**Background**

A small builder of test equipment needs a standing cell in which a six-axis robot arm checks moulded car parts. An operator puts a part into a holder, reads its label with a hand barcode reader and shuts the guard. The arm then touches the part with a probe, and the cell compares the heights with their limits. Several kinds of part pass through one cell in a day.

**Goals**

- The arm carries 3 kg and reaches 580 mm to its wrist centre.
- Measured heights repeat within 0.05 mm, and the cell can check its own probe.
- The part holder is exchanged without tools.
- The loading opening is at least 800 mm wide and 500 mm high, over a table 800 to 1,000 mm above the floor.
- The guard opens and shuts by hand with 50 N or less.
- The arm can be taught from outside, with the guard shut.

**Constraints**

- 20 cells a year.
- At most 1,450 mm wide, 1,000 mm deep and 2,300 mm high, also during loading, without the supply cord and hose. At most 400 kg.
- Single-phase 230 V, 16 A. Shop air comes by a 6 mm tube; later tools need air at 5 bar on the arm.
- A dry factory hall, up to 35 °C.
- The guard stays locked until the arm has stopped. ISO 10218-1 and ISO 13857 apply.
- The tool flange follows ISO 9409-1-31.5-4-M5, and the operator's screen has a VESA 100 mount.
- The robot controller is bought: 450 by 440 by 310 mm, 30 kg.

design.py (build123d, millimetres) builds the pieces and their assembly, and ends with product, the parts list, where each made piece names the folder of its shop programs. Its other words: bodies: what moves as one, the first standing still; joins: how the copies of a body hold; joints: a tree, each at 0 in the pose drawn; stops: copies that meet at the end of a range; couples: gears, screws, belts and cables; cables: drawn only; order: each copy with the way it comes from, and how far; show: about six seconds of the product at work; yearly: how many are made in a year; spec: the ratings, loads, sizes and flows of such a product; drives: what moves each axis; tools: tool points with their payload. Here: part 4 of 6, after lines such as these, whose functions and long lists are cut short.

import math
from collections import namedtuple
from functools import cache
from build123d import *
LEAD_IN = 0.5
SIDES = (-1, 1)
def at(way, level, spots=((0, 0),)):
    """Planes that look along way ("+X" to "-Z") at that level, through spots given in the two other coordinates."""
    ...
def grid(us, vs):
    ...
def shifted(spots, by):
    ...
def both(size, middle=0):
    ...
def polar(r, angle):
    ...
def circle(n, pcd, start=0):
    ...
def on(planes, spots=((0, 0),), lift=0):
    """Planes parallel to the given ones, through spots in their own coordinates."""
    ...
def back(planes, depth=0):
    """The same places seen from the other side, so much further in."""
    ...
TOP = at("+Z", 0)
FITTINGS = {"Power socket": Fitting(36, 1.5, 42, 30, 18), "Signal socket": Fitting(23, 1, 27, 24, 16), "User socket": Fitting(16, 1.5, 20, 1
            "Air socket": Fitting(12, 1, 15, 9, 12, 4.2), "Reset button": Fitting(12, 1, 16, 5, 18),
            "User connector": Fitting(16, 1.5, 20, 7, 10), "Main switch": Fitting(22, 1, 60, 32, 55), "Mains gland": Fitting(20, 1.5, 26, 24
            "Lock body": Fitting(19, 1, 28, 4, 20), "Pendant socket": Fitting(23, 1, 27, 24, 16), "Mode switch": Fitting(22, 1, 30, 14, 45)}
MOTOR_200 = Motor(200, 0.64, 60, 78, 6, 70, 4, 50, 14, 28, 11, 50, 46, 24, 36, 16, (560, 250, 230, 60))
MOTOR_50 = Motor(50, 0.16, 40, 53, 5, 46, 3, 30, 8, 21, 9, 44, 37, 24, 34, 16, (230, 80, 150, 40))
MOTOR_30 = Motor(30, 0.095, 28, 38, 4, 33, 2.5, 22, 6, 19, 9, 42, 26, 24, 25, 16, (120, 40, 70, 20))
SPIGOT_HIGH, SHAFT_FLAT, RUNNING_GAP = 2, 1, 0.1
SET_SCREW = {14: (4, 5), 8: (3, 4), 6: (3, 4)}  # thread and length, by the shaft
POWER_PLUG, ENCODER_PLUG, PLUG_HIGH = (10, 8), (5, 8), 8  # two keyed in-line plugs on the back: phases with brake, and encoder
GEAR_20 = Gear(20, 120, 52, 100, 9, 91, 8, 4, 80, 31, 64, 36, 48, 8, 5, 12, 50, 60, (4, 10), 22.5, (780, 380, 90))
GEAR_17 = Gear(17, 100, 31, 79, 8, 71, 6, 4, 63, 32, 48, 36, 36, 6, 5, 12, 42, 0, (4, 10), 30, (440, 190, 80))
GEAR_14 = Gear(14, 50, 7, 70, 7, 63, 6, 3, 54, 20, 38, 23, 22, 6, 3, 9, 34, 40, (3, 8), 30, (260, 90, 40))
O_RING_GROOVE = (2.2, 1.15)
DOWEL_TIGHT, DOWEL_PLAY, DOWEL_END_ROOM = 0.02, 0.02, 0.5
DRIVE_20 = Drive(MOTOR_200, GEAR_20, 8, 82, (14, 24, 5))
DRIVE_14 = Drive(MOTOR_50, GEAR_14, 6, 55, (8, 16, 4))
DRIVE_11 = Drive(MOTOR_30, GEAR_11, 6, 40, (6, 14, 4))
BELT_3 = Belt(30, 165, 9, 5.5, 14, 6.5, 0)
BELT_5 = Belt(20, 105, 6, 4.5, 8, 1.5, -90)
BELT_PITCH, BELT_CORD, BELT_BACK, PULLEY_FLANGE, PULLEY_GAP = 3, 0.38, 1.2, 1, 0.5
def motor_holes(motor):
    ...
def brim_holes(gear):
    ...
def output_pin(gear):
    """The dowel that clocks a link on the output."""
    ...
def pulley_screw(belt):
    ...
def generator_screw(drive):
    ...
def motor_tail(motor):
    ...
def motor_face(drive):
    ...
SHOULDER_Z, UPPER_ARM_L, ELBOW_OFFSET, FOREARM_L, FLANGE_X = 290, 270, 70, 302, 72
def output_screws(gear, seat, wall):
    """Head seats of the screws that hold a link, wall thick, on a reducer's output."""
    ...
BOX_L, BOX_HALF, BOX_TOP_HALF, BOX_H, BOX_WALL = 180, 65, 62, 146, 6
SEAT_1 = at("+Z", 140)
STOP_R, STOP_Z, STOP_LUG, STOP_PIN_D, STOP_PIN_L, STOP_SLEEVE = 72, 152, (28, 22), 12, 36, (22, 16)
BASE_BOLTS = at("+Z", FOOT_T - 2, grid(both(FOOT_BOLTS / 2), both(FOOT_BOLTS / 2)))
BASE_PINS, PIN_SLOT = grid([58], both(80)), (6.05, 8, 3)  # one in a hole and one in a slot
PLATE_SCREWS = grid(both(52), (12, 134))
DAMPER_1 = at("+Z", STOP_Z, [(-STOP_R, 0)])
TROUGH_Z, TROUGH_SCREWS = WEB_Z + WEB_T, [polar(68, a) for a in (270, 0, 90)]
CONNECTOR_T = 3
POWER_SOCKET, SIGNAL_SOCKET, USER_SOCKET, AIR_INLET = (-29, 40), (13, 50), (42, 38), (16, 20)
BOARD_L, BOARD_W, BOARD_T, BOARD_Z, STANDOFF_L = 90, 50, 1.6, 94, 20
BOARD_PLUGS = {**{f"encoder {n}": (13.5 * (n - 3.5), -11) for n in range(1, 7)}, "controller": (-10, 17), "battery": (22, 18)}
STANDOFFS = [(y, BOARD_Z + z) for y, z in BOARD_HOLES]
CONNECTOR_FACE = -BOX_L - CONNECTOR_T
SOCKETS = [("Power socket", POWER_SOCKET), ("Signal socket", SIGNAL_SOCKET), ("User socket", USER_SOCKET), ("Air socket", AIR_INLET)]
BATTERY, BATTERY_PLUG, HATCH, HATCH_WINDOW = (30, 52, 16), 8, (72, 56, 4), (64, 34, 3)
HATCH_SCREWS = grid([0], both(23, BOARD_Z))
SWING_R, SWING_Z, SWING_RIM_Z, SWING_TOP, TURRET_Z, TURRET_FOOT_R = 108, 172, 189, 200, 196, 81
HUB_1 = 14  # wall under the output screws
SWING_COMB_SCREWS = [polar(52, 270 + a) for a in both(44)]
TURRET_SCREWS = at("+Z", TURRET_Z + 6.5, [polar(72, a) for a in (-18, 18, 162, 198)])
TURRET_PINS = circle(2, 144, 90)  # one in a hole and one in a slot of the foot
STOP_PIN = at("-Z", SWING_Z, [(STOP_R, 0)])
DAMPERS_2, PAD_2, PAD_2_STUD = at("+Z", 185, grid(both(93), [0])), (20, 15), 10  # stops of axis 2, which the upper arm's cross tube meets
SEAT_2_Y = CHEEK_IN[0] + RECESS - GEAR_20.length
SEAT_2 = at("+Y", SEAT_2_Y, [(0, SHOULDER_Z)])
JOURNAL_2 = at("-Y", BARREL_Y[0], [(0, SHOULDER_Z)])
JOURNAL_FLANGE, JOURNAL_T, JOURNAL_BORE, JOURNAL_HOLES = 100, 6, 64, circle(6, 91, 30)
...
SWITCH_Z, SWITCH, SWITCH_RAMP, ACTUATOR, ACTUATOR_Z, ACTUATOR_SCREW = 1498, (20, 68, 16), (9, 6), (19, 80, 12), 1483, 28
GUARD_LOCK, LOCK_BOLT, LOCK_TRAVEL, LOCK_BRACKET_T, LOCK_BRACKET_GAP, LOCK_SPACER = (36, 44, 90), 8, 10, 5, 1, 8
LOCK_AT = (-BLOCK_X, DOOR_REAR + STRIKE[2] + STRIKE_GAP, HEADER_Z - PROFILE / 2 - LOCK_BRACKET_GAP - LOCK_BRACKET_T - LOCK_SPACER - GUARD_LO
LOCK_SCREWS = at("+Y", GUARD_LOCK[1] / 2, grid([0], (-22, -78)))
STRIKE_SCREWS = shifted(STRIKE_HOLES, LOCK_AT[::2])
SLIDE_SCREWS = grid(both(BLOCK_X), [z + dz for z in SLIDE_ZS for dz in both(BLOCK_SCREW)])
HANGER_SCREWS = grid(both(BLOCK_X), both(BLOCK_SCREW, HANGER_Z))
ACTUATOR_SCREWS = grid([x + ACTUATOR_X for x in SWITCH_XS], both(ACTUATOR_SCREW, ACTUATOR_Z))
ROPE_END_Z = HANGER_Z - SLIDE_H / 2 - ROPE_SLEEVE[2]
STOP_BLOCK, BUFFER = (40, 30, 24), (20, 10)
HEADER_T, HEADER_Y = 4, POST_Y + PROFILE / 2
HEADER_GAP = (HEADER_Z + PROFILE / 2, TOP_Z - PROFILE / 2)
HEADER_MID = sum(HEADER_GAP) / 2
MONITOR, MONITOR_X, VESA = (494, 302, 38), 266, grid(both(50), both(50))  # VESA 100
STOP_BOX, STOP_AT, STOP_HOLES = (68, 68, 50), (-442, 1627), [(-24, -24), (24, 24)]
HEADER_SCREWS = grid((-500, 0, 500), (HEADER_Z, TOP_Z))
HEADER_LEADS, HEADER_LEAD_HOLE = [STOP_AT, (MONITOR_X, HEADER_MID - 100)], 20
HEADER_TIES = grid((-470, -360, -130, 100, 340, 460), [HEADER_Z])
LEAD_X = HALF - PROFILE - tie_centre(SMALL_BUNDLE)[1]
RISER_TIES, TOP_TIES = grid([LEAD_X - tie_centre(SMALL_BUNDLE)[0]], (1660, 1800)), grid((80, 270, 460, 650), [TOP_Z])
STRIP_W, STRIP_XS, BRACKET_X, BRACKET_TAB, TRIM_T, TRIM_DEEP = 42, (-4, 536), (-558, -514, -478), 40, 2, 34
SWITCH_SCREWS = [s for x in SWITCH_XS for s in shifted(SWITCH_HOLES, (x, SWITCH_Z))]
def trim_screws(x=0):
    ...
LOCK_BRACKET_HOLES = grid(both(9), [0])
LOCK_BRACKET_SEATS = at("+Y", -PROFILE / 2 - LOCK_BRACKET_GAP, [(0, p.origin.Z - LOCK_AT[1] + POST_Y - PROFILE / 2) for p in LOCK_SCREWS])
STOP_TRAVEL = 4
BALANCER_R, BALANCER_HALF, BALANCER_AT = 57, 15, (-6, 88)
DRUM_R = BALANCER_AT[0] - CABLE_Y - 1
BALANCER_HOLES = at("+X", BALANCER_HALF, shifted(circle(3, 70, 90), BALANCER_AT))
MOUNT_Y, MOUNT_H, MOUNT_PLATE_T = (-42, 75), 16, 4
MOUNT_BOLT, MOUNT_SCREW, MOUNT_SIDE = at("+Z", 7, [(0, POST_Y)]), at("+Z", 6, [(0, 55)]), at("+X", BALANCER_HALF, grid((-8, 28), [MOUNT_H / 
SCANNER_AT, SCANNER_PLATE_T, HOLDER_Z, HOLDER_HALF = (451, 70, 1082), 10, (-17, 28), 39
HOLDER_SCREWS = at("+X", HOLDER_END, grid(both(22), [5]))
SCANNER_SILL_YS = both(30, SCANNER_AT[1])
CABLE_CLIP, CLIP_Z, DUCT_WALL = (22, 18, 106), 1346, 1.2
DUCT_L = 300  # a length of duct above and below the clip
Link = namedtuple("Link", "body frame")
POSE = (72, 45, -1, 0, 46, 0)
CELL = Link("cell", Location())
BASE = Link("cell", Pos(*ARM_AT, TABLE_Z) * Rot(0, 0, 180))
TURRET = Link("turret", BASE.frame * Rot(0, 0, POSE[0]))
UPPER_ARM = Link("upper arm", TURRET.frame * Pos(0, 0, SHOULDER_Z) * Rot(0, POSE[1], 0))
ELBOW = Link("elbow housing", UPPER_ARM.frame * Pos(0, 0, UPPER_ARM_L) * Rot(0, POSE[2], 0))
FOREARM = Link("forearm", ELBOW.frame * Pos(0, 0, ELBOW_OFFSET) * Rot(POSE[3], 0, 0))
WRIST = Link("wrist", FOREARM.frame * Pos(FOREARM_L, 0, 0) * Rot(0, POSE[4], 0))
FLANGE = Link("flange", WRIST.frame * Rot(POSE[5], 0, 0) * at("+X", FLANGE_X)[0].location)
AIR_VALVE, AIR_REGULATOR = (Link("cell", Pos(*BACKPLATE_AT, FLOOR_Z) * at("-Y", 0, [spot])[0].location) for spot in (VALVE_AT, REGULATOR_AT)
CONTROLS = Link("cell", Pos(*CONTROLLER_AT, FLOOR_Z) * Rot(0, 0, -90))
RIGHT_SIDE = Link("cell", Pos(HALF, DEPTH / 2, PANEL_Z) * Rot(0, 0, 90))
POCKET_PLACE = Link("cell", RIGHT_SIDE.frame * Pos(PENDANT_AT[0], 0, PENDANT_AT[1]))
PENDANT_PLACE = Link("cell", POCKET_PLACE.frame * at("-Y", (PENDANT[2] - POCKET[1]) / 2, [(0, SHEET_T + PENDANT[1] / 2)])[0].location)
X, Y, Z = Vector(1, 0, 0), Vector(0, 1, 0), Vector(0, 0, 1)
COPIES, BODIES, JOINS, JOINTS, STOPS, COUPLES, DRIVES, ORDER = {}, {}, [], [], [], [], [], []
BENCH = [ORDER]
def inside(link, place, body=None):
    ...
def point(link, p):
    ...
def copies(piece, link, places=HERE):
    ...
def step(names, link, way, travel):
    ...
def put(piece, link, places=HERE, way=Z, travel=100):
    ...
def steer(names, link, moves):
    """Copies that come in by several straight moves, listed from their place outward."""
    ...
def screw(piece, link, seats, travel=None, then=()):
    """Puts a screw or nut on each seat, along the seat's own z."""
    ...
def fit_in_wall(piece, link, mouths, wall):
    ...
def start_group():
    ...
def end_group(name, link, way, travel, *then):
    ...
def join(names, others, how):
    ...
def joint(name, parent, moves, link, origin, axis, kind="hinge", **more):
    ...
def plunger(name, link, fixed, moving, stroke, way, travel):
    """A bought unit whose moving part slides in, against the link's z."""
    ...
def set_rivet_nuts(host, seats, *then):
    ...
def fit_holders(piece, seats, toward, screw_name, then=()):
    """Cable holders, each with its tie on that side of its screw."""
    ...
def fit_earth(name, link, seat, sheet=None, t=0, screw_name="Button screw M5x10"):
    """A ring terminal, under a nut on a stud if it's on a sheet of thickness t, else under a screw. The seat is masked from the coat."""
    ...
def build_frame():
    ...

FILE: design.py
def build_cabinet():
    start_group()
    set_rivet_nuts(put("Cabinet floor", CELL, [Pos(0, 0, OPENING[0])]), at("+Z", FLOOR_Z, FLOOR_NUTS))
    end_group("floor", CELL, Z, 20, Y * DEPTH)
    screw("Button screw M5x14", CELL, at("+Z", FLOOR_Z, FLOOR_SCREWS))
    hang_doors()
    board = inside(CELL, Pos(*BACKPLATE_AT, FLOOR_Z))
    start_group()
    sheet = put("Backplate", board)
    for m, spots in BACKPLATE_NUTS.items():
        join(put(f"Clinch nut M{m}", board, at("+Y", BACKPLATE_T, spots), Y, 10), sheet, "press")
    fit_earth("plate", board, at("-Y", 0, [EARTH_AT]), sheet, BACKPLATE_T)
    rail = inside(board, at("-Y", 0, [(0, DIN_Z)])[0])
    din = put("DIN rail", rail)
    screw("Button screw M4x6", rail, at("+Z", 1, grid(DIN_HOLES, [0])))
    for piece, (x, _) in DIN_DEVICES.items():
        join(put(piece, rail, [Pos(x, 0, 0)], -X, x + DIN_L / 2 + 50), din, "clamp")
    start_group()
    put("Air valve", AIR_VALVE)
    for piece, port in (("Supply fitting", VALVE_SUPPLY), ("Outlet fitting", VALVE_OUTLET), ("Silencer", VALVE_EXHAUST)):
        screw(piece, AIR_VALVE, port, 30)
    end_group("valve", AIR_VALVE, Z, 60)
    screw("Cap screw M3x22", AIR_VALVE, at("+Z", VALVE[2], VALVE_HOLES))
    put("Air regulator", AIR_REGULATOR)
    screw("Button screw M3x8", AIR_REGULATOR, at("+Z", 4, REGULATOR_HOLES), 50)
    end_group("electric plate", CELL, Z, 5, X * WIDTH)
    screw("Button screw M5x12", board, at("+Z", BACKPLATE_T, BACKPLATE_HOLES))
    screw("Button screw M5x12", CELL, at("-Y", BACKPLATE_AT[1], grid(BACKPLATE_TOP_XS, [CARRIER_Z])))
    fit_holders("Trunk holder", at("-Y", BACKPLATE_AT[1], grid(PLATE_TIE_XS, [CARRIER_Z])) + at("-Y", CARRIER_Y, grid(CARRIER_TIE_XS, [CARRIER_Z])), -Z, "Button screw M5x12")
    for piece, unit, holes, way in (("Controller", CONTROLS, CONTROLLER_HOLES, -X), ("Computer", inside(CELL, Pos(*COMPUTER_AT, FLOOR_Z)), COMPUTER_HOLES, X)):
        steer(copies(piece, unit), unit, [Z * 10, way * 680])
        screw("Button screw M5x12", unit, at("+Z", 2, holes))
    for piece, width, place, seats, fittings in (
            ("Front panel", FRONT_PANEL_W, Pos(FRONT_PANEL_X, 0, PANEL_Z), FRONT_PANEL_SCREWS, []),
            ("Side panel", SIDE_PANEL_W, RIGHT_SIDE.frame, SIDE_PANEL_SCREWS, [("Filter fan", FAN_AT), *SIDE_FITTINGS]),
            ("Rear panel", REAR_PANEL_W, Pos(0, DEPTH, PANEL_Z) * Rot(0, 0, 180), REAR_PANEL_SCREWS, [("Outlet filter", OUTLET_AT), ("Mains gland", MAINS_AT), ("Air inlet", AIR_AT)])):
        panel = inside(CELL, place)
        start_group()
        sheet = put(piece, panel, way=-Y)
        fit_earth(piece.lower(), panel, earth_seat(width), sheet, SHEET_T)
        for fitting, spot in fittings:
            if fitting in FITTINGS:
                fit_in_wall(fitting, panel, at("-Y", 0, [spot]), SHEET_T)
            else:
                join(put(fitting, panel, at("-Y", 0, [spot]), -Y), sheet, "clamp")
        end_group(piece.lower(), panel, -Y, 100)
        lower, upper = ([p for p in seats if p.z_dir.Z * s > 0] for s in (1, -1))
        screw("Button screw M5x12", panel, lower, 16, [Y * 36, Z * FRAME_TOP])
        screw("Shoulder screw", panel, on(upper, lift=-SHEET_T - DOOR_GAP), 18, [Y * 36, Z * FRAME_TOP])
    pocket = put("Pendant holder", POCKET_PLACE, way=-Y)
    screw("Button screw M5x12", POCKET_PLACE, at("-Y", -SHEET_T, POCKET_HOLES))
    screw("Lock nut M5", POCKET_PLACE, at("+Y", SHEET_T, POCKET_HOLES), 20)
    join(steer(copies("Pendant", PENDANT_PLACE), CELL, [Z * (POCKET_RIM + 5), X * 100]), pocket, "rests")
    start_group()
    table = put("Table", CELL, [Pos(0, 0, TABLE_Z - TABLE_T)])
    fit_earth("table", CELL, at("-Z", TABLE_Z - TABLE_T, [TABLE_EARTH]))
    for s in SIDES:
        fit_holders("Trunk holder", at("-Z", TABLE_Z - TABLE_T, grid([s * TABLE_TIE_X], TABLE_TIE_YS)), X * s, "Button screw M5x10")
    end_group("table", CELL, Z, 100)
    screw("Sunk screw M8x30", CELL, at("+Z", TABLE_Z, TABLE_SCREWS))
    for piece, (spot, _) in (("Large grommet", CABLE_HOLE), ("Small grommet", CORNER_HOLE), ("Sensor grommet", SENSOR_HOLE)):
        join(put(piece, CELL, at("+Z", TABLE_Z, [spot])), table, "press")
    join(put("Dowel 6x20", BASE, at("+Z", -12, BASE_PINS)), table, "press")
    for piece, spot in zip(("Locating pin", "Diamond pin 8"), shifted(FIXTURE_PINS, FIXTURE_AT)):
        join(put(piece, CELL, at("+Z", TABLE_Z, [spot])), table, "press")


# ---------------------------------------------------------------- Arm
AXES = {1: ("swing", (-165, 165), 52, 113, 250), 2: ("shoulder", (-110, 110), 52, 113, 250), 3: ("elbow", (-110, 70), 31, 70, 250),
        4: ("roll", (-160, 160), 5.4, 16, 320), 5: ("bend", (-120, 120), 5.4, 16, 320), 6: ("turn", (-400, 400), 3.3, 8.3, 420)}  # name, range, rated and peak N m, degrees a second
MOTOR_SCREW = {200: "Cap screw M4x12", 50: "Cap screw M3x10", 30: "Cap screw M2.5x8"}


def arm_axis(n, parent, child, link, axis, origin=(0, 0, 0)):
    name, limits, *_ = AXES[n]
    joint(name, parent.body, child.body, link, origin, axis, range=[v - POSE[n - 1] for v in limits])


def fit_motor(n, motor, face, screw_name, flat_angle=0):
    """face: the link, seen from the motor's flange."""
    name, _, rated, peak, speed = AXES[n]
    rotor = Link(f"{name} rotor", face.frame * Rot(0, 0, flat_angle))
    parts = [copies(f"Motor {motor.watts} W {part}", rotor if part == "rotor" else face)[0] for part in ("stator", "rotor", "brake", "encoder")]
    step(parts, face, -Z, 40)
    screw(screw_name, face, at("-Z", -motor.flange, motor_holes(motor)), motor.stator + 15)
    joint(rotor.body, face.body, rotor.body, face, (0, 0, 0), Z)
    DRIVES.append({"joint": name, "by": parts[:2], "rated": rated, "peak": peak, "speed": speed, "brake": True})


def fit_set_screw(link, shaft, seat):
    screw("Set screw M{}x{}".format(*SET_SCREW[shaft]), link, seat, 10)


def press_dowel(gear, seat, host, way, end_room=0):
    """The dowel between a reducer's output and its link; seat: the reducer's back, turned with the output."""
    place = at("+Z", gear.length - gear.pin[1] / 2 + end_room, output_pin(gear))
    join(put("Dowel {}x{}".format(*gear.pin), seat, place, way, 15), host, "press")


def fit_reducer(n, label, gear, seat, child, input_body, sense, drive=None, flat_angle=0):
    """sense: 1 if the output looks along its axis, -1 if against it. In a coaxial drive, the wave generator goes on the motor first."""
    parts = [copies(f"{label} {part}", Link(body, seat.frame), [Rot(0, 0, turn)])[0]
             for part, body, turn in (("housing", seat.body, 0), ("output", child.body, sense * POSE[n - 1]), ("wave generator", input_body, sense * flat_angle))]
    if drive:
        step(parts[2:], seat, Z, gear.length)
        fit_set_screw(Link(input_body, seat.frame), drive.motor.shaft, generator_screw(drive))
        start_group()
        step(parts[:2], seat, Z * sense, gear.length + 20)
        press_dowel(gear, inside(seat, Rot(0, 0, sense * POSE[n - 1]), child.body), parts[1:2], Z)
        end_group(f"reducer {n}", seat, Z * sense, gear.length + 25)
    else:
        step(parts, seat, Z * sense, gear.length + 25)
    COUPLES.append({"follows": input_body, "drive": AXES[n][0], "ratio": -gear.ratio, "between": [parts[2], parts[1]], "unit": True})


def fit_drive(n, drive, flange, link, seat, child, travel):
    gear, seat = drive.gear, inside(link, seat[0])
    start_group()
    adapter = put(flange, seat)
    join(put(f"Shaft seal {drive.seal[0]}", seat, at("+Z", motor_face(drive) + SPIGOT_HIGH + 0.5), -Z, 20), adapter, "press")
    fit_motor(n, drive.motor, inside(seat, Pos(0, 0, motor_face(drive))), MOTOR_SCREW[drive.motor.watts])
    put(f"O-ring {gear.o_ring}", seat, at("+Z", O_RING_GROOVE[1] / 2), Z, 30)
    fit_reducer(n, f"Reducer {gear.size}", gear, seat, child, f"{AXES[n][0]} rotor", 1, drive)
    end_group(f"drive {n}", seat, Z, travel)
    return seat


def fit_belt_stage(n, belt, motor, plate_name, holes, link, face, reducer_back, plate_screw, motor_screw):
    name, face, t = AXES[n][0], inside(link, face[0]), motor.flange - 2
    start_group()
    put(plate_name, face)
    fit_motor(n, motor, face, motor_screw, belt.flat_angle)
    end_group(f"motor {n}", face, Z, motor_tail(motor) + 25)
    screw(plate_screw, face, at("+Z", t, holes))
    low = reducer_back.origin.Y + PULLEY_GAP
    ends = [(p.X, p.Z) for p in ((link.frame.inverse() * face.frame).position, reducer_back.origin)]
    hubs = [inside(link, at("+Y", low, [spot])[0].location * Rot(0, 0, belt.flat_angle), body) for body, spot in zip((f"{name} rotor", f"{name} input"), ends)]
    (x0, z0), (x1, z1) = ends
    start_group()  # the belt is laid round both pulleys, which slide on together; then the motor is drawn back with a spring scale, and its plate screwed tight
    pulleys = [put(f"Pulley {belt.teeth}", hub, travel=30)[0] for hub in hubs]
    band = copies(f"Belt {2 * belt.centres + belt.teeth * BELT_PITCH}", link, [Plane(((x0 + x1) / 2, low + PULLEY_FLANGE + 0.5, (z0 + z1) / 2), x_dir=(x1 - x0, 0, z1 - z0), z_dir=Y)])
    BENCH[-1].append({"put": band, "in_place": "wound"})
    end_group(f"belt {n}", link, Y, 35)
    for hub in hubs:
        fit_set_screw(hub, belt.shaft, pulley_screw(belt))
    joint(f"{name} input", link.body, f"{name} input", link, reducer_back.origin, Y)
    COUPLES.append({"follows": f"{name} rotor", "drive": f"{name} input", "between": pulleys, "belt": band[0]})


def fit_bearing(size, inner_link, outer_body, place, journal):
    rings = [copies(f"Bearing {size[0]} {ring} ring", Link(body, inner_link.frame), place)[0] for ring, body in (("inner", inner_link.body), ("outer", outer_body))]
    step(rings, inner_link, place[0].z_dir, 30)
    join(rings[:1], journal, "press")
    return rings[1:]


def fit_journal(link, face):
    journal = put("Pivot journal", link, face, -Y, 40)
    screw("Sunk screw M3x12", link, on(face, JOURNAL_HOLES, JOURNAL_T), 25)
    return fit_bearing(PIVOT_BEARING, link, UPPER_ARM.body, on(face, lift=JOURNAL_T + BEARING_GAP), journal)

def build_arm():
    base = put("Base", BASE)
    screw("Cap screw M10x35", BASE, BASE_BOLTS)
    put("Cable trough", BASE, [Pos(0, 0, TROUGH_Z)], travel=130)
    screw("Sunk screw M4x10", BASE, at("+Z", TROUGH_Z + TROUGH_FLOOR, TROUGH_SCREWS), 130)
    pin = put("Stop pin", BASE, on(DAMPER_1, lift=STOP_SLEEVE[1] - STOP_PIN_L))
    join(pin, base, "glue")  # retaining compound; the reamed hole bears the blow
    join(put("Damper sleeve", BASE, DAMPER_1), pin, "press")
    fit_drive(1, DRIVE_20, "Large motor flange", BASE, SEAT_1, TURRET, 150)
    screw("Cap screw M4x25", BASE, on(SEAT_1, brim_holes(GEAR_20), GEAR_20.brim_t))
    start_group()
    cover = put("Connector plate", BASE, way=-X)
    join(put("Clinch nut M3", BASE, at("+X", -BOX_L, HATCH_SCREWS), X, 10), cover, "press")
    for piece, spot in SOCKETS:
        fit_in_wall(piece, BASE, at("-X", CONNECTOR_FACE, [spot]), CONNECTOR_T)
    put("Standoff", BASE, at("+X", -BOX_L, STANDOFFS), X)
    screw("Button screw M3x8", BASE, at("-X", CONNECTOR_FACE, STANDOFFS))
    put("Encoder board", BASE, at("+X", STANDOFF_L - BOX_L, [(0, BOARD_Z)]), X)
    screw("Button screw M3x8", BASE, at("+X", STANDOFF_L - BOX_L + BOARD_T, STANDOFFS))
    end_group("connector plate", BASE, -X, 70)
    screw("Button screw M4x10", BASE, at("-X", CONNECTOR_FACE, PLATE_SCREWS))
    start_group()
    hatch = put("Battery hatch", BASE, way=-X)
    join(put("Encoder battery", BASE, [Plane((CONNECTOR_FACE, -BATTERY_PLUG / 2, BOARD_Z), x_dir=Z, z_dir=X)], X), hatch, "glue")
    end_group("battery", BASE, -X, 40)
    screw("Button screw M3x10", BASE, at("-X", CONNECTOR_FACE - CONNECTOR_T, HATCH_SCREWS))

    start_group()
    swing = put("Swing plate", TURRET)
    join(put("Stop pin", TURRET, on(STOP_PIN, lift=-STOP_PIN_L / 2), -Z), swing, "glue")
    join(put("Dowel 6x14", TURRET, at("+Z", TURRET_Z - 7, TURRET_PINS)), swing, "press")
    screw("Shoulder damper", TURRET, DAMPERS_2, 30)
    put("Swing comb", TURRET, way=-Z, travel=30)
    screw("Button screw M3x10", TURRET, at("-Z", SWING_Z - COMB_EAR, SWING_COMB_SCREWS), 40)
    end_group("swing plate", TURRET, Z, 60)
    screw("Cap screw M5x22", TURRET, output_screws(GEAR_20, SEAT_1, HUB_1))
    put("Turret", TURRET)
    screw("Button screw M6x20", TURRET, TURRET_SCREWS)
    fit_drive(2, DRIVE_20, "Large motor flange", TURRET, SEAT_2, UPPER_ARM, 180)
    screw("Cap screw M4x25", TURRET, on(SEAT_2, brim_holes(GEAR_20), GEAR_20.brim_t), 50)
    outer_rings = fit_journal(TURRET, JOURNAL_2)

    put("Upper arm", UPPER_ARM, way=Y, travel=150)
    screw("Cap screw M5x16", UPPER_ARM, output_screws(GEAR_20, SEAT_2_ARM, HUB_2))
    fit_reducer(3, "Elbow reducer", GEAR_17, inside(UPPER_ARM, SEAT_3[0]), ELBOW, "elbow input", -1)
    screw("Cap screw M4x14", UPPER_ARM, on(back(SEAT_3), [(u, -v) for u, v in brim_holes(GEAR_17)]))
    start_group()
    housing = put("Elbow housing", ELBOW)
    press_dowel(GEAR_17, inside(ELBOW, SEAT_3_ELBOW[0]), housing, -Z, DOWEL_END_ROOM)  # on an anvil through the journal's bore
    radius, _, start, sweep = GROOVE_3
    join(put("Elbow damper", ELBOW, on(at("+Y", ELBOW_Y[1] - DAMPER_3[1] - 0.5), [polar(radius, a) for a in (start, start + sweep)]), Y, 20), housing, "glue")
    steer(copies("Roll comb", ELBOW, ELBOW_COMB), ELBOW, [X * -5, Z * 45, X * -90])
    screw("Cap screw M3x14", ELBOW, on(ELBOW_COMB, ROLL_COMB_HOLES, ROLL_COMB[1]), 90)
    put("Roll liner", ELBOW, at("+X", PEDESTAL_4[1], [(0, ELBOW_OFFSET)]), X, 75)
    screw("Sunk screw M3x10", ELBOW, at("+X", PEDESTAL_4[1] + LINER_FLOOR, LINER_HOLES), 80)
    end_group("elbow housing", ELBOW, -Y, 60)
    screw("Cap screw M5x16", ELBOW, output_screws(GEAR_17, SEAT_3_ELBOW, HUB_3), 90)
    outer_rings += fit_journal(ELBOW, JOURNAL_3)
    join(put("Arm plate", UPPER_ARM, way=-Y, travel=50), outer_rings, "glue")
    screw("Cap screw M5x25", UPPER_ARM, at("-Y", -TUBE_BOSS_Y, TUBE_SCREWS))
    put("Arm comb", UPPER_ARM, ARM_COMBS, -Y, 20)
    screw("Button screw M4x10", UPPER_ARM, on(ARM_COMBS, ARM_COMB_HOLES, COMB_EAR))
    fit_belt_stage(3, BELT_3, MOTOR_200, "Elbow motor plate", PLATE_3_HOLES, UPPER_ARM, MOTOR_3, SEAT_3[0], "Cap screw M4x12", "Cap screw M4x10")

    fit_drive(4, DRIVE_14, "Roll motor flange", ELBOW, SEAT_4, FOREARM, 140)
    screw("Cap screw M3x20", ELBOW, on(SEAT_4, brim_holes(GEAR_14), GEAR_14.brim_t))
    roll = inside(FOREARM, ROLL_AXIS[0])
    put("Roll flange", roll, travel=40)
    screw("Cap screw M3x14", roll, output_screws(GEAR_14, SEAT_4_ROLL, HUB_4), 40)
    put("Roll comb", roll, FOREARM_COMB, travel=40)
    screw("Cap screw M3x14", roll, on(FOREARM_COMB, ROLL_COMB_HOLES, ROLL_COMB[1]), 40)
    forearm = put("Forearm", FOREARM, way=X, travel=50)
    screw("Sunk screw M5x14", FOREARM, COLLAR_SCREWS)
    put("User connector", FOREARM, at("+Z", USER_PAD_Z, [USER_PAD]), Z, 30)
    put("Air outlet", FOREARM, AIR_OUTLET, Z, 30)
    start_group()
    wrist = put("Wrist body", WRIST)
    press_dowel(GEAR_14, inside(WRIST, SEAT_5_WRIST[0]), wrist, -Z, DOWEL_END_ROOM)  # on an anvil through the journal's bore
    put("Wrist cover", WRIST, way=-X, travel=30)
    screw("Cap screw M3x10", WRIST, at("-X", WRIST_REAR - PRINT_FLOOR, WRIST_COVER_SCREWS), 35)
    end_group("wrist", WRIST, X, 120)
    fit_reducer(5, "Wrist reducer", GEAR_14, inside(FOREARM, SEAT_5[0]), WRIST, "bend input", -1, flat_angle=BELT_5.flat_angle)
    screw("Cap screw M3x12", FOREARM, on(back(SEAT_5), [(u, -v) for u, v in brim_holes(GEAR_14)]))
    screw("Cap screw M3x12", WRIST, output_screws(GEAR_14, SEAT_5_WRIST, HUB_5), 80)
    journal = put("Wrist journal", WRIST, WRIST_JOURNAL, -Y, 40)
    join(journal, wrist, "press")
    join(fit_bearing(WRIST_BEARING, WRIST, FOREARM.body, at("-Y", -WRIST_BEARING_Y), journal), forearm, "press")
    join(put("Small grommet", WRIST, on(WRIST_JOURNAL, lift=WRIST_JOURNAL_END + LEAD_IN), -Y, 30), journal, "press")
    fit_belt_stage(5, BELT_5, MOTOR_50, "Wrist motor plate", PLATE_5_HOLES, FOREARM, MOTOR_5, SEAT_5[0], "Cap screw M3x8", "Cap screw M3x8")

    nose = fit_drive(6, DRIVE_11, "Wrist motor flange", WRIST, SEAT_6, FLANGE, 110)
    put("Nose ring", nose, travel=40)
    screw("Cap screw M3x25", nose, NOSE_SCREWS, 45)
    start_group()
    flange = put("Tool flange", FLANGE, travel=30)
    join(put("Dowel 5x10", FLANGE, at("+Z", -6, TOOL_PIN), Z, 20), flange, "press")
    end_group("tool flange", FLANGE, Z, 30)
    screw("Cap screw M3x12", FLANGE, FLANGE_SCREWS, 30)
    put("Tool adapter", FLANGE, travel=30)
    screw("Cap screw M5x16", FLANGE, ADAPTER_SCREWS, 30)
    put("Probe body", FLANGE, [Pos(0, 0, ADAPTER_L)], travel=30)
    probe = inside(FLANGE, Pos(0, 0, ADAPTER_L + PROBE_L))
    plunger("probe tip", probe, "Probe switch", "Probe tip", TIP_TRAVEL, Z, 20)
    screw("Probe gland", inside(FLANGE, Pos(0, 0, ADAPTER_L)), GLAND_SEAT, 12)

    for turn in (Rot(0, 0, 0), Rot(0, 0, 180)):
        side = inside(UPPER_ARM, turn)
        put("Arm cover", side, way=Y, travel=40)
        screw("Cap screw M4x10", side, at("+Y", COVER_SCREW_Y, COVER_SCREWS), 30)
    for piece, turn in (("Belt cover", Rot(0, 0, 0)), ("Forearm cover", Rot(180, 0, 0))):
        side = inside(FOREARM, turn)
        put(piece, side, way=Y, travel=30)
        screw("Cap screw M3x10", side, at("+Y", FOREARM_SEAM + PRINT_FLOOR, FOREARM_COVER_SCREWS), 25)
    put("Elbow cover", ELBOW, way=-X, travel=30)
    screw("Cap screw M3x10", ELBOW, at("-X", ELBOW_REAR - PRINT_FLOOR, ELBOW_COVER_SCREWS), 50)
    for n, parent, child, axis in ((1, BASE, TURRET, Z), (2, TURRET, UPPER_ARM, Y), (3, UPPER_ARM, ELBOW, Y), (4, ELBOW, FOREARM, X), (5, FOREARM, WRIST, Y), (6, WRIST, FLANGE, Z)):
        arm_axis(n, parent, child, child, axis)


def build_fixture():
    fixture = inside(CELL, Pos(*FIXTURE_AT, TABLE_Z))
    base = put("Fixture plate", fixture, travel=40)
    screw("Sunk screw M8x30", fixture, at("+Z", FIXTURE_T, FIXTURE_SCREWS))
    top = inside(fixture, Pos(0, 0, FIXTURE_T))
    for piece, spot in zip(("Locating pin", "Diamond pin 10"), shifted(NEST_PINS, NEST_AT)):
        join(put(piece, top, at("+Z", 0, [spot]), Z, 30), base, "press")
    nest = inside(top, Pos(*NEST_AT, 0))
    start_group()
    put("Nest base", nest)
    upper = inside(nest, Pos(0, 0, NEST_BASE_T))
    body = put("Nest", upper)
    screw("Sunk screw M6x20", nest, at("-Z", 0, NEST_SCREWS))
    join(put("Dowel 6x20", upper, on(SEAT_PINS, lift=-8), Z, 30) + put("Dowel 4x10", upper, on(FRONT_PIN, lift=-5), -Y, 30), body, "press")
    end_group("nest", nest, Z, 30)
    latch = inside(top, Pos(*LATCH_AT, 0))
    clamp = step(copies("Latch stud", latch) + copies("Latch spring", latch, [Pos(0, 0, LATCH_TOP)]) + copies("Latch lever", Link("latch", latch.frame)), latch, Z, 40)
    joint("nest latch", CELL.body, "latch", latch, (0, 0, 0), Z, range=[-90, 0], holds_by=clamp[1:])
    put("Setting ring", top, [Pos(*RING_AT, 0)], travel=40)
    screw("Cap screw M8x35", top, at("+Z", 10, [RING_AT]), 60)
    edge = at("-Y", -FIXTURE[1] / 2, [(SENSOR_X, FIXTURE_T - 4)])
    put("Nest sensor", fixture, edge, -Y, 30)
    screw("Cap screw M3x16", fixture, on(edge, grid([x - SENSOR_X for x in SENSOR_HOLES], [0]), 10))
    hood = inside(CELL, Pos(0, ARM_AT[1], TABLE_Z))
    start_group()
    shell = put("Cable hood", hood)
    join(put("Hood end", hood, at("+X", HOOD_X[1] - SHEET_T), X), shell, "weld")
    end_group("hood", hood, Z, 170)
    screw("Button screw M5x10", hood, at("+Z", SHEET_T, HOOD_SCREWS))


# ---------------------------------------------------------------- Guard
def slot_face(way, level, spots, along):
    return [Plane(p.origin, x_dir=along, z_dir=p.z_dir) for p in at(way, level, spots)]


def fit_profile(name, piece, centre, along, length, nuts, way, travel, buffers=()):
    """A length of profile goes in with its slot nuts, and with the buffers under it."""
    start_group()
    bar = put(piece, CELL, [Pos(*centre)], way, travel)
    put("Slot nut", CELL, nuts, along, length)
    if buffers:
        join(put("Top buffer", CELL, buffers, -Z, 30), bar, "glue")
    end_group(name, CELL, way, travel)


def bolt_heads(way, level, spots, seat=BOLT_SEAT):
    return on(at(way, level, spots), lift=PROFILE / 2 - seat)


def glaze(name, kind, middle, width):
    """A pane, with a gasket on each edge, slides down between its posts."""
    frame = inside(CELL, middle)
    start_group()
    pane = put(f"{kind} pane", frame, [Pos(0, 0, -PANE_T / 2)])
    for piece, reach, angle in (("Upright", width, 0), ("Upright", width, 180), (kind, REAR_POST_L, 90), (kind, REAR_POST_L, 270)):
        inward = Vector(*polar(1, angle))
        join(put(f"{piece} gasket", frame, [Plane(inward * -reach / 2, x_dir=inward, z_dir=inward.cross(Z))], -inward, 20), pane, "clamp")
    end_group(name, CELL, Z, REAR_POST_L + PROFILE)
    return pane


def build_guard():
    inner, under = HALF - PROFILE, DOOR_Z[0] - DOOR_TRAVEL - BUFFER[1]
    toward = {-1: "+X", 1: "-X"}
    sill_nuts = slot_face("-X", inner, grid(SCANNER_SILL_YS, [SILL_Z]), Y)
    for s in SIDES:
        start_group()
        put("Side sill", CELL, [Pos(s * GUARD_X, SIDE_RAIL_Y, SILL_Z)])
        if s > 0:
            put("Slot nut", CELL, sill_nuts, -Y, 200)
        put("Rear post", CELL, [Pos(s * GUARD_X, REAR_Y, PANE_Z)])
        screw("Cap screw M8x35", CELL, bolt_heads("-Z", SILL_Z, [(s * GUARD_X, REAR_Y)]), 60)
        end_group(f"side frame {s}", CELL, Z, 60)
    put("Rear sill", CELL, [Pos(0, REAR_Y, SILL_Z)], Y)
    screw("Cap screw M8x35", CELL, bolt_heads("+Z", SILL_Z, grid(both(GUARD_X), SIDE_SILL_BOLTS) + grid(REAR_SILL_BOLTS, [REAR_Y]), SILL_SEAT), 60)
    stop_nuts = {s: slot_face(toward[s], s * inner, [(POST_Y, under - STOP_BLOCK[2] / 2)], Z) for s in SIDES}
    for s, piece in zip(SIDES, ("Left post", "Right post")):
        fit_profile(piece.lower(), piece, (s * GUARD_X, POST_Y, FRONT_POST_Z), -Z, 80, stop_nuts[s], -Y, 60)
    screw("Cap screw M8x30", CELL, bolt_heads("-Y", POST_Y, grid(both(GUARD_X), POST_PAD_Z)), 55)
    screw("Cap screw M8x35", CELL, bolt_heads("-Y", POST_Y, grid(both(GUARD_X), [SILL_Z])), 60)
    panes = [glaze(f"side pane {s}", "Side", at("+X", s * GUARD_X, [(SIDE_PANE_Y, PANE_Z)])[0], SIDE_PANE_W - 2 * PANE_BITE) for s in SIDES]
    glaze("rear pane", "Rear", at("-Y", REAR_Y, [(0, PANE_Z)])[0], CROSS_RAIL_L)

    scanner = inside(CELL, Pos(*SCANNER_AT))
    start_group()
    holder = put("Scanner holder", scanner)
    join(put("Insert M5", scanner, HOLDER_SCREWS, X, 20), holder, "press")
    put("Scanner plate", CELL, at("+X", inner - SCANNER_PLATE_T), X)
    screw("Button screw M5x20", scanner, on(HOLDER_SCREWS, lift=SCANNER_PLATE_T))
    end_group("scanner holder", CELL, -X, 30)
    screw("Button screw M5x20", CELL, on(sill_nuts, lift=SCANNER_PLATE_T))
    join(steer(copies("Scanner", scanner), scanner, [Z * 32, Y * -200]), holder, "rests")
    for piece, zs in (("Cable clip", [CLIP_Z]), ("Cable duct", both((CABLE_CLIP[2] + DUCT_L) / 2, CLIP_Z))):
        join(put(piece, CELL, at("-X", GUARD_X - PANE_T / 2, grid([CORNER_HOLE[0][1]], zs)), -X, 30), panes[1], "glue")

    bracket_y = REAR_Y - PROFILE / 2 - BRACKET_HOLE
    for s in SIDES:
        nuts = slot_face("+Z", HEIGHT, grid([s * GUARD_X], (MOUNT_SCREW[0].origin.Y, ROOF_SIDE_Y)), Y) + slot_face(toward[s], s * inner, [(bracket_y, TOP_Z), *TOP_TIES * (s > 0)], Y)
        fit_profile(f"side top {s}", "Side top rail", (s * GUARD_X, SIDE_RAIL_Y, TOP_Z), -Y, SIDE_RAIL_L, nuts, Z, 60)
    screw("Cap screw M8x35", CELL, bolt_heads("+Z", TOP_Z, grid(both(GUARD_X), [REAR_Y])), 60)
    bracket_nuts = slot_face("-Y", REAR_Y - PROFILE / 2, grid(both(inner - BRACKET_HOLE), [TOP_Z]), X)
    fit_profile("rear top", "Cross rail", (0, REAR_Y, TOP_Z), X, CROSS_RAIL_L, slot_face("+Z", HEIGHT, grid(ROOF_XS, [REAR_Y]), X) + bracket_nuts, Z, 60)
    put("Corner bracket", CELL, [Pos(s * inner, REAR_Y - PROFILE / 2, TOP_Z) * Rot(0, 0, a) for s, a in zip(SIDES, (270, 180))])
    screw("Cap screw M5x14", CELL, on(bracket_nuts + [p for s in SIDES for p in at(toward[s], s * inner, [(bracket_y, TOP_Z)])], lift=BRACKET_T))
    trims = (*STRIP_XS, (BRACKET_X[0] + BRACKET_X[2]) / 2)
    pane = build_door()
    lock_face = slot_face("-Y", POST_Y - PROFILE / 2, [(LOCK_AT[0], HEADER_Z)], X)
    buffers = at("+Z", HEADER_Z - PROFILE / 2, grid(both(490), [DOOR_FRONT + 0.5]))
    for z, way, level, more, under_it in ((HEADER_Z, "+Z", HEADER_GAP[0], on(lock_face, LOCK_BRACKET_HOLES), buffers), (TOP_Z, "-Z", HEADER_GAP[1], slot_face("+Z", HEIGHT, grid(ROOF_XS, [POST_Y]), X), ())):
        nuts = slot_face(way, level, grid(trims, [POST_Y]), X) + slot_face("+Y", HEADER_Y, [s for s in HEADER_SCREWS + HEADER_TIES if s[1] == z], X) + more
        fit_profile(f"front rail {z:.0f}", "Cross rail", (0, POST_Y, z), X, CROSS_RAIL_L, nuts, -Y, 60, under_it)
    screw("Cap screw M8x35", CELL, [p for s, way in zip(SIDES, ("-X", "+X")) for p in bolt_heads(way, s * GUARD_X, grid([POST_Y], (HEADER_Z, TOP_Z)))], 60)
    for piece, x in zip(("Monitor strip", "Monitor strip", "Card bracket"), trims):
        trim = inside(CELL, Pos(x, POST_Y, HEADER_MID))
        put(piece, trim, way=-Y)
        screw("Button screw M5x12", trim, trim_screws(), 20, [Y * 60, Z * HEIGHT / 4])

    header = inside(CELL, at("-Y", HEADER_Y)[0])
    start_group()
    sheet = put("Header panel", header, [Pos(0, 0, -HEADER_T)])
    join(put("Header grommet", header, at("-Z", -HEADER_T, HEADER_LEADS), -Z, 20), sheet, "press")
    put("Door switch", header, [Pos(x, SWITCH_Z, 0) for x in SWITCH_XS])
    screw("Button screw M4x12", header, at("-Z", -HEADER_T, SWITCH_SCREWS))
    end_group("header", header, -Z, 30)
    screw("Button screw M5x14", header, at("-Z", -HEADER_T, HEADER_SCREWS))
    fit_holders("Cable holder", at("+Y", HEADER_Y + HEADER_T, HEADER_TIES), Z, "Button screw M5x16", [Z * 500])
    fit_holders("Cable holder", at("+Y", HEADER_Y + HEADER_T, RISER_TIES), X, "Button screw M5x10")
    fit_holders("Cable holder", at("-X", inner, TOP_TIES), -Z, "Button screw M5x14")
    put("Monitor", header, [Pos(MONITOR_X, HEADER_MID, 0)])
    screw("Button screw M4x12", header, at("-Z", -HEADER_T, shifted(VESA, (MONITOR_X, HEADER_MID))))
    stop = inside(header, Pos(*STOP_AT, 0))
    plunger("emergency stop", stop, "Stop box", "Stop button", STOP_TRAVEL, Z, 100)
    screw("Cap screw M4x14", stop, at("+Z", 9, STOP_HOLES), 60)
    bracket, lock = inside(CELL, lock_face[0]), inside(CELL, at("-Y", LOCK_AT[1], [LOCK_AT[::2]])[0])
    put("Lock bracket", bracket, travel=130)
    screw("Button screw M5x16", bracket, at("+Z", LOCK_BRACKET_T, LOCK_BRACKET_HOLES))
    plunger("guard lock", lock, "Guard lock", "Guard bolt", LOCK_TRAVEL, -Z, 110)
    put("Lock spacer", lock, LOCK_SCREWS, X, 40)
    screw("Cap screw M5x22", bracket, LOCK_BRACKET_SEATS)
    lower = []
    for s in SIDES:
        block_at = inside(CELL, Pos(s * inner, POST_Y, under) * Rot(0, 0, 180 * (s < 0)))
        stop_block = put("Stop block", block_at, way=-X, travel=30)
        screw("Cap screw M5x40", block_at, at("-X", -31, [(0, -STOP_BLOCK[2] / 2)]), 55)
        lower += put("Bottom buffer", CELL, at("-Z", under, [(s * (inner - 20), POST_Y - 4)]), Z, 30)
        join(lower[-1:], stop_block, "glue")
    STOPS.extend([{"joint": "guard door", "at": 0, "between": [pane[0], "Top buffer-1"]}, {"joint": "guard door", "at": -DOOR_TRAVEL, "between": [pane[0], lower[0]]}])


def build_door():
    """The door is built on the bench, and let down the posts' slots before the front rails go in."""
    front = Link("door", at("-Y", DOOR_FRONT)[0].location)
    rear = inside(front, Pos(0, 0, -PANE_T))
    start_group()
    pane = put("Door pane", rear)
    join(put("Door rib", Link("door", Pos(0, DOOR_FRONT, DOOR_Z[1] - DOOR_RIB[2])), way=-Y), pane, "glue")  # solvent cement
    put("Switch actuator", rear, at("-Z", 0, [(x + ACTUATOR_X, ACTUATOR_Z) for x in SWITCH_XS]), -Z)
    screw("Button screw M5x16", front, at("+Z", 0, ACTUATOR_SCREWS))
    put("Guard strike", rear, at("-Z", 0, [LOCK_AT[::2]]), -Z)
    screw("Safety screw", front, at("+Z", 0, STRIKE_SCREWS), 20)
    put("Slide block", rear, [Pos(s * BLOCK_X, z, -SLIDE_T) * Rot(0, 0, 180 * (s < 0)) for s in SIDES for z in (*SLIDE_ZS, HANGER_Z)], -Z)
    screw("Cap screw M5x20", front, at("+Z", 0, SLIDE_SCREWS))
    put("Door hanger", front, [Pos(s * BLOCK_X, HANGER_Z, 0) * Rot(0, 0, 180 * (s < 0)) for s in SIDES])
    screw("Button screw M5x40", front, at("+Z", HANGER_HIGH, HANGER_SCREWS))
    screw("Lock nut M5", rear, at("-Z", -SLIDE_T, SLIDE_SCREWS + HANGER_SCREWS), 12)
    put("Door rail", Link("door", Pos(0, DOOR_FRONT, DOOR_RAIL_Z) * Rot(0, 0, 180)), way=Y)
    put("Door strip", rear, [Pos(0, DOOR_SCREW_Z, -DOOR_STRIP[1] / 2)], -Z)
    screw("Sunk screw M5x16", front, at("+Z", DOOR_RAIL[2], grid(DOOR_RAIL_XS, [DOOR_SCREW_Z])))
    end_group("door", CELL, Z, HEIGHT - DOOR_RAIL_Z + 10)
    return pane

def build_top():
    put("Rope sleeve", Link("door", CELL.frame), at("+Z", ROPE_END_Z, grid(both(GUARD_X), [CABLE_Y])), -Y, 20)
    for s, name in zip(SIDES, ("left", "right")):
        top = inside(CELL, Pos(s * GUARD_X, 0, HEIGHT))
        put("Balancer foot", top)
        screw("Cap screw M8x16", top, MOUNT_BOLT, 30)
        screw("Cap screw M5x16", top, MOUNT_SCREW, 30)
        put("Balancer plate", top, way=X)
        screw("Button screw M5x12", top, on(MOUNT_SIDE, lift=MOUNT_PLATE_T))
        pair = step(copies("Balancer housing", top) + copies("Balancer drum", Link(f"{name} drum", top.frame)), top, -X, 60)
        screw("Button screw M5x10", top, on(BALANCER_HOLES, lift=MOUNT_PLATE_T))
        joint(f"{name} drum", CELL.body, f"{name} drum", top, (0, *BALANCER_AT), X)
        COUPLES.append({"follows": f"{name} drum", "drive": "guard door", "ratio": -round(math.degrees(1 / (DRUM_R + 1)), 3), "cable": True})
    steer(copies("Roof pane", CELL, [Pos(0, 0, HEIGHT)]), CELL, [Z * 2, Y * (DEPTH + 100)])
    screw("Button screw M5x14", CELL, at("+Z", HEIGHT + ROOF_T, ROOF_SCREWS))
    joint("guard door", CELL.body, "door", CELL, (0, POST_Y, DOOR_Z[0]), Z, "slide", range=[-DOOR_TRAVEL, 0], after={"guard lock": LOCK_TRAVEL}, holds_by=pair)


def hang_doors():
    for piece, width, pin in (("Front door", FRONT_DOOR_W, Plane((-SQUARE / 2 - HINGE_GAP, 0, OPENING_Z))),
                              ("Side door", SIDE_DOOR_W, Plane((-HALF, DEPTH - SQUARE - HINGE_GAP, OPENING_Z), x_dir=Y, z_dir=-Z))):
        name = piece.lower()
        fixed, door = inside(CELL, pin), inside(CELL, pin, name)
        lock = inside(door, at("-Y", 0, [(LOCK_FROM_EDGE - width - HINGE_GAP, 0)])[0])
        start_group()
        leaf = inside(door, Pos(-HINGE_GAP - width / 2, 0, 0))
        fit_earth(name, leaf, earth_seat(width), put(piece, leaf, way=-Y), SHEET_T)
        for z in both(HINGE_Z):
            leaves = step(copies("Hinge frame leaf", fixed, [Pos(0, 0, z)]) + copies("Hinge door leaf", door, [Pos(0, 0, z)]), door, -Y, 30)
        screw("Sunk screw M5x14", door, at("-Y", -HINGE_T, grid([-HINGE_HOLE_X], HINGE_SPOTS)))
        screw("Lock nut M5", door, at("+Y", SHEET_T, grid([-HINGE_HOLE_X], HINGE_SPOTS)), 20)
        barrel = Link(f"{name} lock", lock.frame)
        pair = step(copies("Lock body", lock) + copies("Lock barrel", barrel), lock, Z, 40)
        screw("Back nut M19", lock, back(TOP, SHEET_T), 30)
        end_group(name, door, -Y, 40)
        screw("Sunk screw M5x16", fixed, at("-Y", -HINGE_T, grid([HINGE_HOLE_X], HINGE_SPOTS)))
        put("Lock cam", barrel, way=-Z, travel=20)
        screw("Button screw M5x10", barrel, at("-Z", CAM_Z - CAM_T))
        joint(f"{name} lock", name, f"{name} lock", lock, (0, 0, 0), Z, range=[0, 90], holds_by=pair)
        joint(name, CELL.body, name, door, (0, -HINGE_T, 0), Z, range=[0, 180], after={f"{name} lock": 90}, holds_by="hand")
        STOPS.append({"joint": name, "at": 180, "between": leaves})


def reach(tip, lean=0, turn=0):
    """The moves of the six axes that bring the probe's tip to a place, pointing down but for a lean toward +x."""
    way, fore = Vector(math.sin(math.radians(lean)), 0, -math.cos(math.radians(lean))), math.hypot(FOREARM_L, ELBOW_OFFSET)
    wrist = (BASE.frame.inverse() * Pos(Vector(tip) - way * (FLANGE_X + TOOL_L))).position - Z * SHOULDER_Z

    def corner(a, b, opposite):
        return math.degrees(math.acos((a**2 + b**2 - opposite**2) / (2 * a * b)))

    swing, shoulder = math.degrees(math.atan2(wrist.Y, wrist.X)), wrist.get_angle(Z) - corner(UPPER_ARM_L, wrist.length, fore)
    elbow = 90 + math.degrees(math.atan2(ELBOW_OFFSET, FOREARM_L)) - corner(UPPER_ARM_L, fore, wrist.length)
    seen = ((Rot(*BASE.frame.orientation) * Rot(0, 0, swing) * Rot(0, shoulder + elbow, 0)).inverse() * Pos(way)).position
    angles = (swing, shoulder, elbow, math.degrees(math.atan2(seen.Y, -seen.Z)), seen.get_angle(X), turn)
    return {AXES[n][0]: round(angle - POSE[n - 1], 2) for n, angle in enumerate(angles, 1)}


build_frame()
build_cabinet()
build_arm()
build_fixture()
build_guard()
build_top()


# ================================================================ Cables and hoses

CABLES = []


def cable(d, finish, *stretches):
    """Each stretch is a link and the corners that lie on it. The corners are rounded to six diameters, or as far as the runs allow."""
    corners = [(link.body, Vector(point(link, p[:3])), p[3] if len(p) > 3 else 6 * d) for link, *points in stretches for p in points]
    runs = [b[1] - a[1] for a, b in zip(corners, corners[1:])]
    turns = [0, *(math.tan(math.radians(a.get_angle(b) / 2)) for a, b in zip(runs, runs[1:])), 0]
    share = [run.length / max(a + b, 1e-6) for run, a, b in zip(runs, turns, turns[1:])]
    through = []
    for k, (body, corner, radius) in enumerate(corners):
        reach = turns[k] * min(radius, *share[max(k - 1, 0):k + 1])
        for run, side in ((k - 1, -1), (k, 1)):
            if 0 <= run < len(runs):
                way = runs[run].normalized()
                spot = corner + way * (side * reach)
                if not through or (spot - Vector(through[-1][1])).length > 1.5:
                    through.append([body, [round(v, 2) for v in spot], [round(v, 4) for v in way]])
    CABLES.append({"d": d, "finish": finish, "through": through})


def around(axis, r, level, start, end):
    """Corners of a run round an axis, from one angle to another."""
    n = math.ceil(abs(end - start) / 26)
    far = r / math.cos(math.radians((end - start) / n / 2))
    return [(*ring(axis, far, level, start + (end - start) * (k + 0.5) / n), r) for k in range(n)]


def ring(axis, r, level, angle, along=0):
    """A place by radius, level and angle about the link's z or its roll axis, and so much further on the tangent."""
    (u, v), (du, dv) = polar(r, angle), polar(along, angle + 90)
    return (u + du, v + dv, level) if axis == "Z" else (level, u + du, v + dv + ELBOW_OFFSET)


def bight(axis, r, middle, half, angle, sense):
    """Corners of the fold of a rolling loop, which lies on a cylinder, from its first level to its second."""
    corners = [polar(half / math.cos(math.pi / 8), 45 * k - 67.5) for k in range(4)]
    return [(*ring(axis, r, middle + level, angle + sense * math.degrees(along / r)), half) for along, level in corners]


def through_swing(line):
    """The rolling loop in the trough, whose fold moves half as far as the turret; then up through the comb and the swing plate."""
    (r, layer), d, fold, room = LOOP_LANES[line], LINES[line], 400 + POSE[0] / 2, 33
    middle, half = TROUGH_Z + TROUGH_FLOOR + room, room - d * (layer + 0.5)
    low, high, rise, comb = middle - half, middle + half, RISE_ANGLES[line] + POSE[0], SWING_COMB_R[1]
    free = TROUGH_FROM + CLAMP_SWEEP
    lower = [(-105, 50 - r, low), ring("Z", r, low, TROUGH_FROM, -16), *around("Z", r, low, TROUGH_FROM, free), *around("Z", r, low, free, fold), *bight("Z", r, middle, half, fold, 1)]
    upper = [*around("Z", r, high, fold, rise + 14), (*ring("Z", comb, high, rise), 18), ring("Z", comb, SWING_COMB_Z[1] + 5, rise)]
    return [(BASE, *lower), (Link(TURRET.body, BASE.frame), *upper), (TURRET, ring("Z", 32, 215, 270 + 1.35 * (RISE_ANGLES[line] - 270)))]


def shoulder_lane(line):
    x, z = polar(27.5, 270 + 1.75 * (RISE_ANGLES[line] - 270))
    return x, SHOULDER_Z + z


def through_shoulder(line, out):
    """Under motor 2 and out through its journal."""
    x, z = shoulder_lane(line)
    return (TURRET, (0.8 * x, -32, z - 3, 18), (x, out, z, 18))


def to_upper_arm(line):
    y = -CHEEK_SEAM - ARM_COMB[3]
    return [*through_swing(line), through_shoulder(line, y - 1), (UPPER_ARM, (ARM_LANES[line], y, 35))]


def to_elbow(line):
    x, y = ARM_LANES[line], -CHEEK_SEAM - ARM_COMB[3]
    return [*to_upper_arm(line), (UPPER_ARM, (x, y, 205), (x, y + 6, UPPER_ARM_L, 18))]


def curl(level, angle, radius, start, sweep):
    """Corners of an arc that lies in the liner's channel. It starts toward growing angles at 0, and toward the front at 90."""
    n = round(abs(sweep) / 30)
    corners = [polar(radius / math.cos(math.radians(sweep / n / 2)), start + sweep * (k + 0.5) / n) for k in range(n)]
    return [(*ring("X", ROLL_LOOP_R, level + v, angle + math.degrees(u / ROLL_LOOP_R)), radius) for u, v in corners]


def draw_in(level, lane):
    """Radius, level and angle along a line's way out of the liner: it turns to the front, and over its last 40 closes in to the forearm's comb."""
    bend, end, leave = ELBOW_FRONT + HUB_4 - level, math.hypot(ROLL_SLOT[0], lane), 180 + math.degrees(math.atan2(lane, ROLL_SLOT[0]))
    for left in range(49, -1, -7):
        turn, share = min(left / bend, math.pi / 2), min(left / 40, 1)
        along = bend * (1 - math.cos(turn) - turn) + left
        yield end + (ROLL_LOOP_R - end) * share**2 * (3 - 2 * share), level + bend * (1 - math.sin(turn)), leave - math.degrees(along / ROLL_LOOP_R)


def to_forearm(line):
    """Through the elbow's comb, the rolling loop in the liner round the pedestal of drive 4, and the comb in the roll flange's slot."""
    lane, r, half, bend, fold = -ROLL_LANES[line], ROLL_LOOP_R, ROLL_FOLDS[line], 3.5 * LINES[line], ROLL_FOLD_ANGLE
    z, rear, front = ELBOW_COMB[0].origin.Z - ROLL_COMB[3], ROLL_FOLD_X - half, ROLL_FOLD_X + half
    start, out = 270 + math.degrees((lane - bend) / r), list(draw_in(front, lane))
    lower = [(-14, lane, -10 - 0.7 * lane), (-14, lane, z), (PEDESTAL_4[0] + 4, lane, z), *curl(rear - bend, start, bend, 0, 90), *around("X", r, rear, start, fold), *curl(ROLL_FOLD_X, fold, half, 270, -180)]
    upper = [*around("X", r, front, fold, out[0][2] - 5), *(ring("X", *spot) for spot in out)]
    return [*to_elbow(line), (ELBOW, *lower), (Link(FOREARM.body, ELBOW.frame), *upper), (FOREARM, (124, -ROLL_SLOT[0], -lane))]


def plug_depth(motor):
    return motor_tail(motor) + PLUG_HIGH - 3


def wire_arm():
    tail = {name: CONNECTOR_FACE + fitting.tail for name, fitting in FITTINGS.items()}
    board = {name: (STANDOFF_L - BOX_L + BOARD_T + 6, u, BOARD_Z + v) for name, (u, v) in BOARD_PLUGS.items()}
    motor_1, motor_2 = SEAT_1[0].origin.Z + motor_face(DRIVE_20) - plug_depth(MOTOR_200), SEAT_2_Y + motor_face(DRIVE_20) - plug_depth(MOTOR_200) - 1
    motor_4, motor_6 = SEAT_4[0].origin.X + motor_face(DRIVE_14) - plug_depth(MOTOR_50), SEAT_6[0].origin.X + motor_face(DRIVE_11) - plug_depth(MOTOR_30)
    motor_3, motor_5 = MOTOR_3[0].origin.Y - plug_depth(MOTOR_200), MOTOR_5[0].origin.Y - plug_depth(MOTOR_50) - 1
    ways = {1: [(BASE, (-60, 0, motor_1), (-7, 0, motor_1))],
            2: [*through_swing(2), through_shoulder(2, motor_2), (TURRET, (3, motor_2, SHOULDER_Z - 3))],
            3: [*to_upper_arm(3), (UPPER_ARM, (ARM_LANES[3], -CHEEK_SEAM - ARM_COMB[3], TUBE_Z), (0, motor_3, TUBE_Z))],
            4: [*to_elbow(4), (ELBOW, (8, 12, -8), (motor_4 - 3, 12, -8), (motor_4, 0, ELBOW_OFFSET - 3))],
            5: [*to_forearm(5), (FOREARM, (151, -20, -3), (171, -20, -3), (171, motor_5, -3), (MOTOR_5_X - 7, motor_5, 0))],
            6: [*to_forearm(6), (FOREARM, (150, -20, 14), (175, -20, 21), (177, -54, 21), (260, -56, 4), (FOREARM_L, -57, 0)), (WRIST, (0, -19.5, 0), (motor_6, -19.5, 0), (motor_6, -3, 0))]}
    for (n, way), (y, z) in zip(ways.items(), shifted([polar(9, a) for a in (300, 0, 60, 240, 120, 180)], POWER_SOCKET)):
        cable(LINES.get(n, LINES[2]), "orange rubber", (BASE, (tail["Power socket"], y, z), (-140, y, z)), *way)
        plug = board[f"encoder {n}"]
        cable(3, "grey rubber", (BASE, (tail["Power socket"] + 8, y, z), (-128, y, z + 12), (-128, *plug[1:]), plug))  # the lead's screened encoder core, from where its jacket ends
    cable(LINES["user"], "grey rubber", (BASE, (tail["User socket"], *USER_SOCKET), (-150, *USER_SOCKET), (-132, -34, 24)), *to_forearm("user"),
          (FOREARM, (146, -8, -12), (168, USER_PAD[1], 25), (*USER_PAD, 25), (*USER_PAD, USER_PAD_Z - FITTINGS["User connector"].tail)))
    outlet = AIR_OUTLET[0].origin
    cable(LINES["air"], "blue plastic", (BASE, (tail["Air socket"], *AIR_INLET), (-152, *AIR_INLET), (-135, -40, 22)), *to_forearm("air"),
          (FOREARM, (152, outlet.Y - 6, 24), (outlet.X, outlet.Y, 24), (outlet.X, outlet.Y, outlet.Z - AIR_OUTLET_TAIL)))
    cable(6, "grey rubber", (BASE, (tail["Signal socket"], *SIGNAL_SOCKET), (-112, *SIGNAL_SOCKET), (-112, *board["controller"][1:]), board["controller"]))
    pad, u, v = board["battery"]
    for pin, finish in ((-1, "red rubber"), (1, "black rubber")):
        x, y = CONNECTOR_FACE + 7.5, (BATTERY[1] + BATTERY_PLUG) / 2 - 4 + pin
        cable(1.5, finish, (BASE, (x, y, BOARD_Z + 5), (x, y, 128), (-100, y, 128), (-100, u + pin, v), (pad, u + pin, v)))
    window, (first, last) = ADAPTER_L + PROBE_WINDOW, map(Vector, COIL_ENDS)
    spool, count = Plane(first, x_dir=Z, z_dir=last - first), 4 * COIL_TURNS
    coil = [(*spool.from_local_coords((*polar(COIL_D / math.sqrt(2), 90 * k - 45), (last - first).length * (k + 0.5) / count)), COIL_D / 2) for k in range(count)]
    cable(PROBE_LEAD, "white rubber", (FLANGE, (0, 0, ADAPTER_L + PROBE_L - SWITCH_STUD), (0, 0, window, 7.5), (42, 0, window)), (WRIST, *coil),
          (FOREARM, (FOREARM_L, LEAD_CLAMP_Y, 0), (LEAD_CLAMP_X[0] - 20, LEAD_CLAMP_Y, 0), (USER_PAD[0], LEAD_CLAMP_Y, 80), (*USER_PAD, 80), (*USER_PAD, USER_PAD_Z + FITTINGS["User connector"].head_high)))


def lane(route, offset):
    """The corners of a line that keeps its place in a bundle along the route; offset is square to the first run."""
    points = [Vector(p) for p in route]
    ways = [(b - a).normalized() for a, b in zip(points, points[1:])]
    corners = [points[0] + offset]
    for corner, before, after in zip(points[1:], ways, ways[1:] + ways[-1:]):
        offset -= before * (offset.dot(before + after) / before.dot(before + after))
        corners.append(corner + offset)
        offset -= after * offset.dot(after)
    return [tuple(c) for c in corners]


def header_way(k):
    """Lane k of five, from the header's left end to the table's underside."""
    (beside, over), (x, y) = tie_centre(SMALL_BUNDLE), CORNER_HOLE[0]
    behind, low, high, duct, end = HEADER_Y + HEADER_T + over, HEADER_Z + beside, TOP_Z - beside, GUARD_X - (PANE_T + CABLE_CLIP[1]) / 2, CABLE_CLIP[2] / 2 + DUCT_L
    route = [(-HALF, behind, low), (LEAD_X, behind, low), (LEAD_X, behind, high), (LEAD_X, y - 35, high), (LEAD_X, y - 35, high - 60), (duct, y, CLIP_Z + end + 30),
             (duct, y, CLIP_Z - end - 15), (x, y, SILL_Z + 10), (x, y, SIDE_RUN_Z)]
    return [(*p, 18) for p in lane(route, Vector(0, *TRUNK_LANES[k]))]


def trunk_way(k, side=1):
    """Lane k, from the rear under one side of the table, down before the carrier, and along it."""
    beside, over = tie_centre(LARGE_BUNDLE)
    x, y, low = side * (TABLE_TIE_X + beside), CARRIER_Y - BACKPLATE_T / 2 - over, CARRIER_Z - beside
    u, v = TRUNK_LANES[k]
    return lane([(x, TABLE_TIE_YS[-1] + 25, SIDE_RUN_Z), (x, y, SIDE_RUN_Z), (x, y, low), (0, y, low)], Vector(u, 0, v))


TRUNK_LANES, SIDE_RUN_Z = circle(5, 9.4) + circle(14, 24.5), TABLE_Z - TABLE_T - tie_centre(LARGE_BUNDLE)[1]
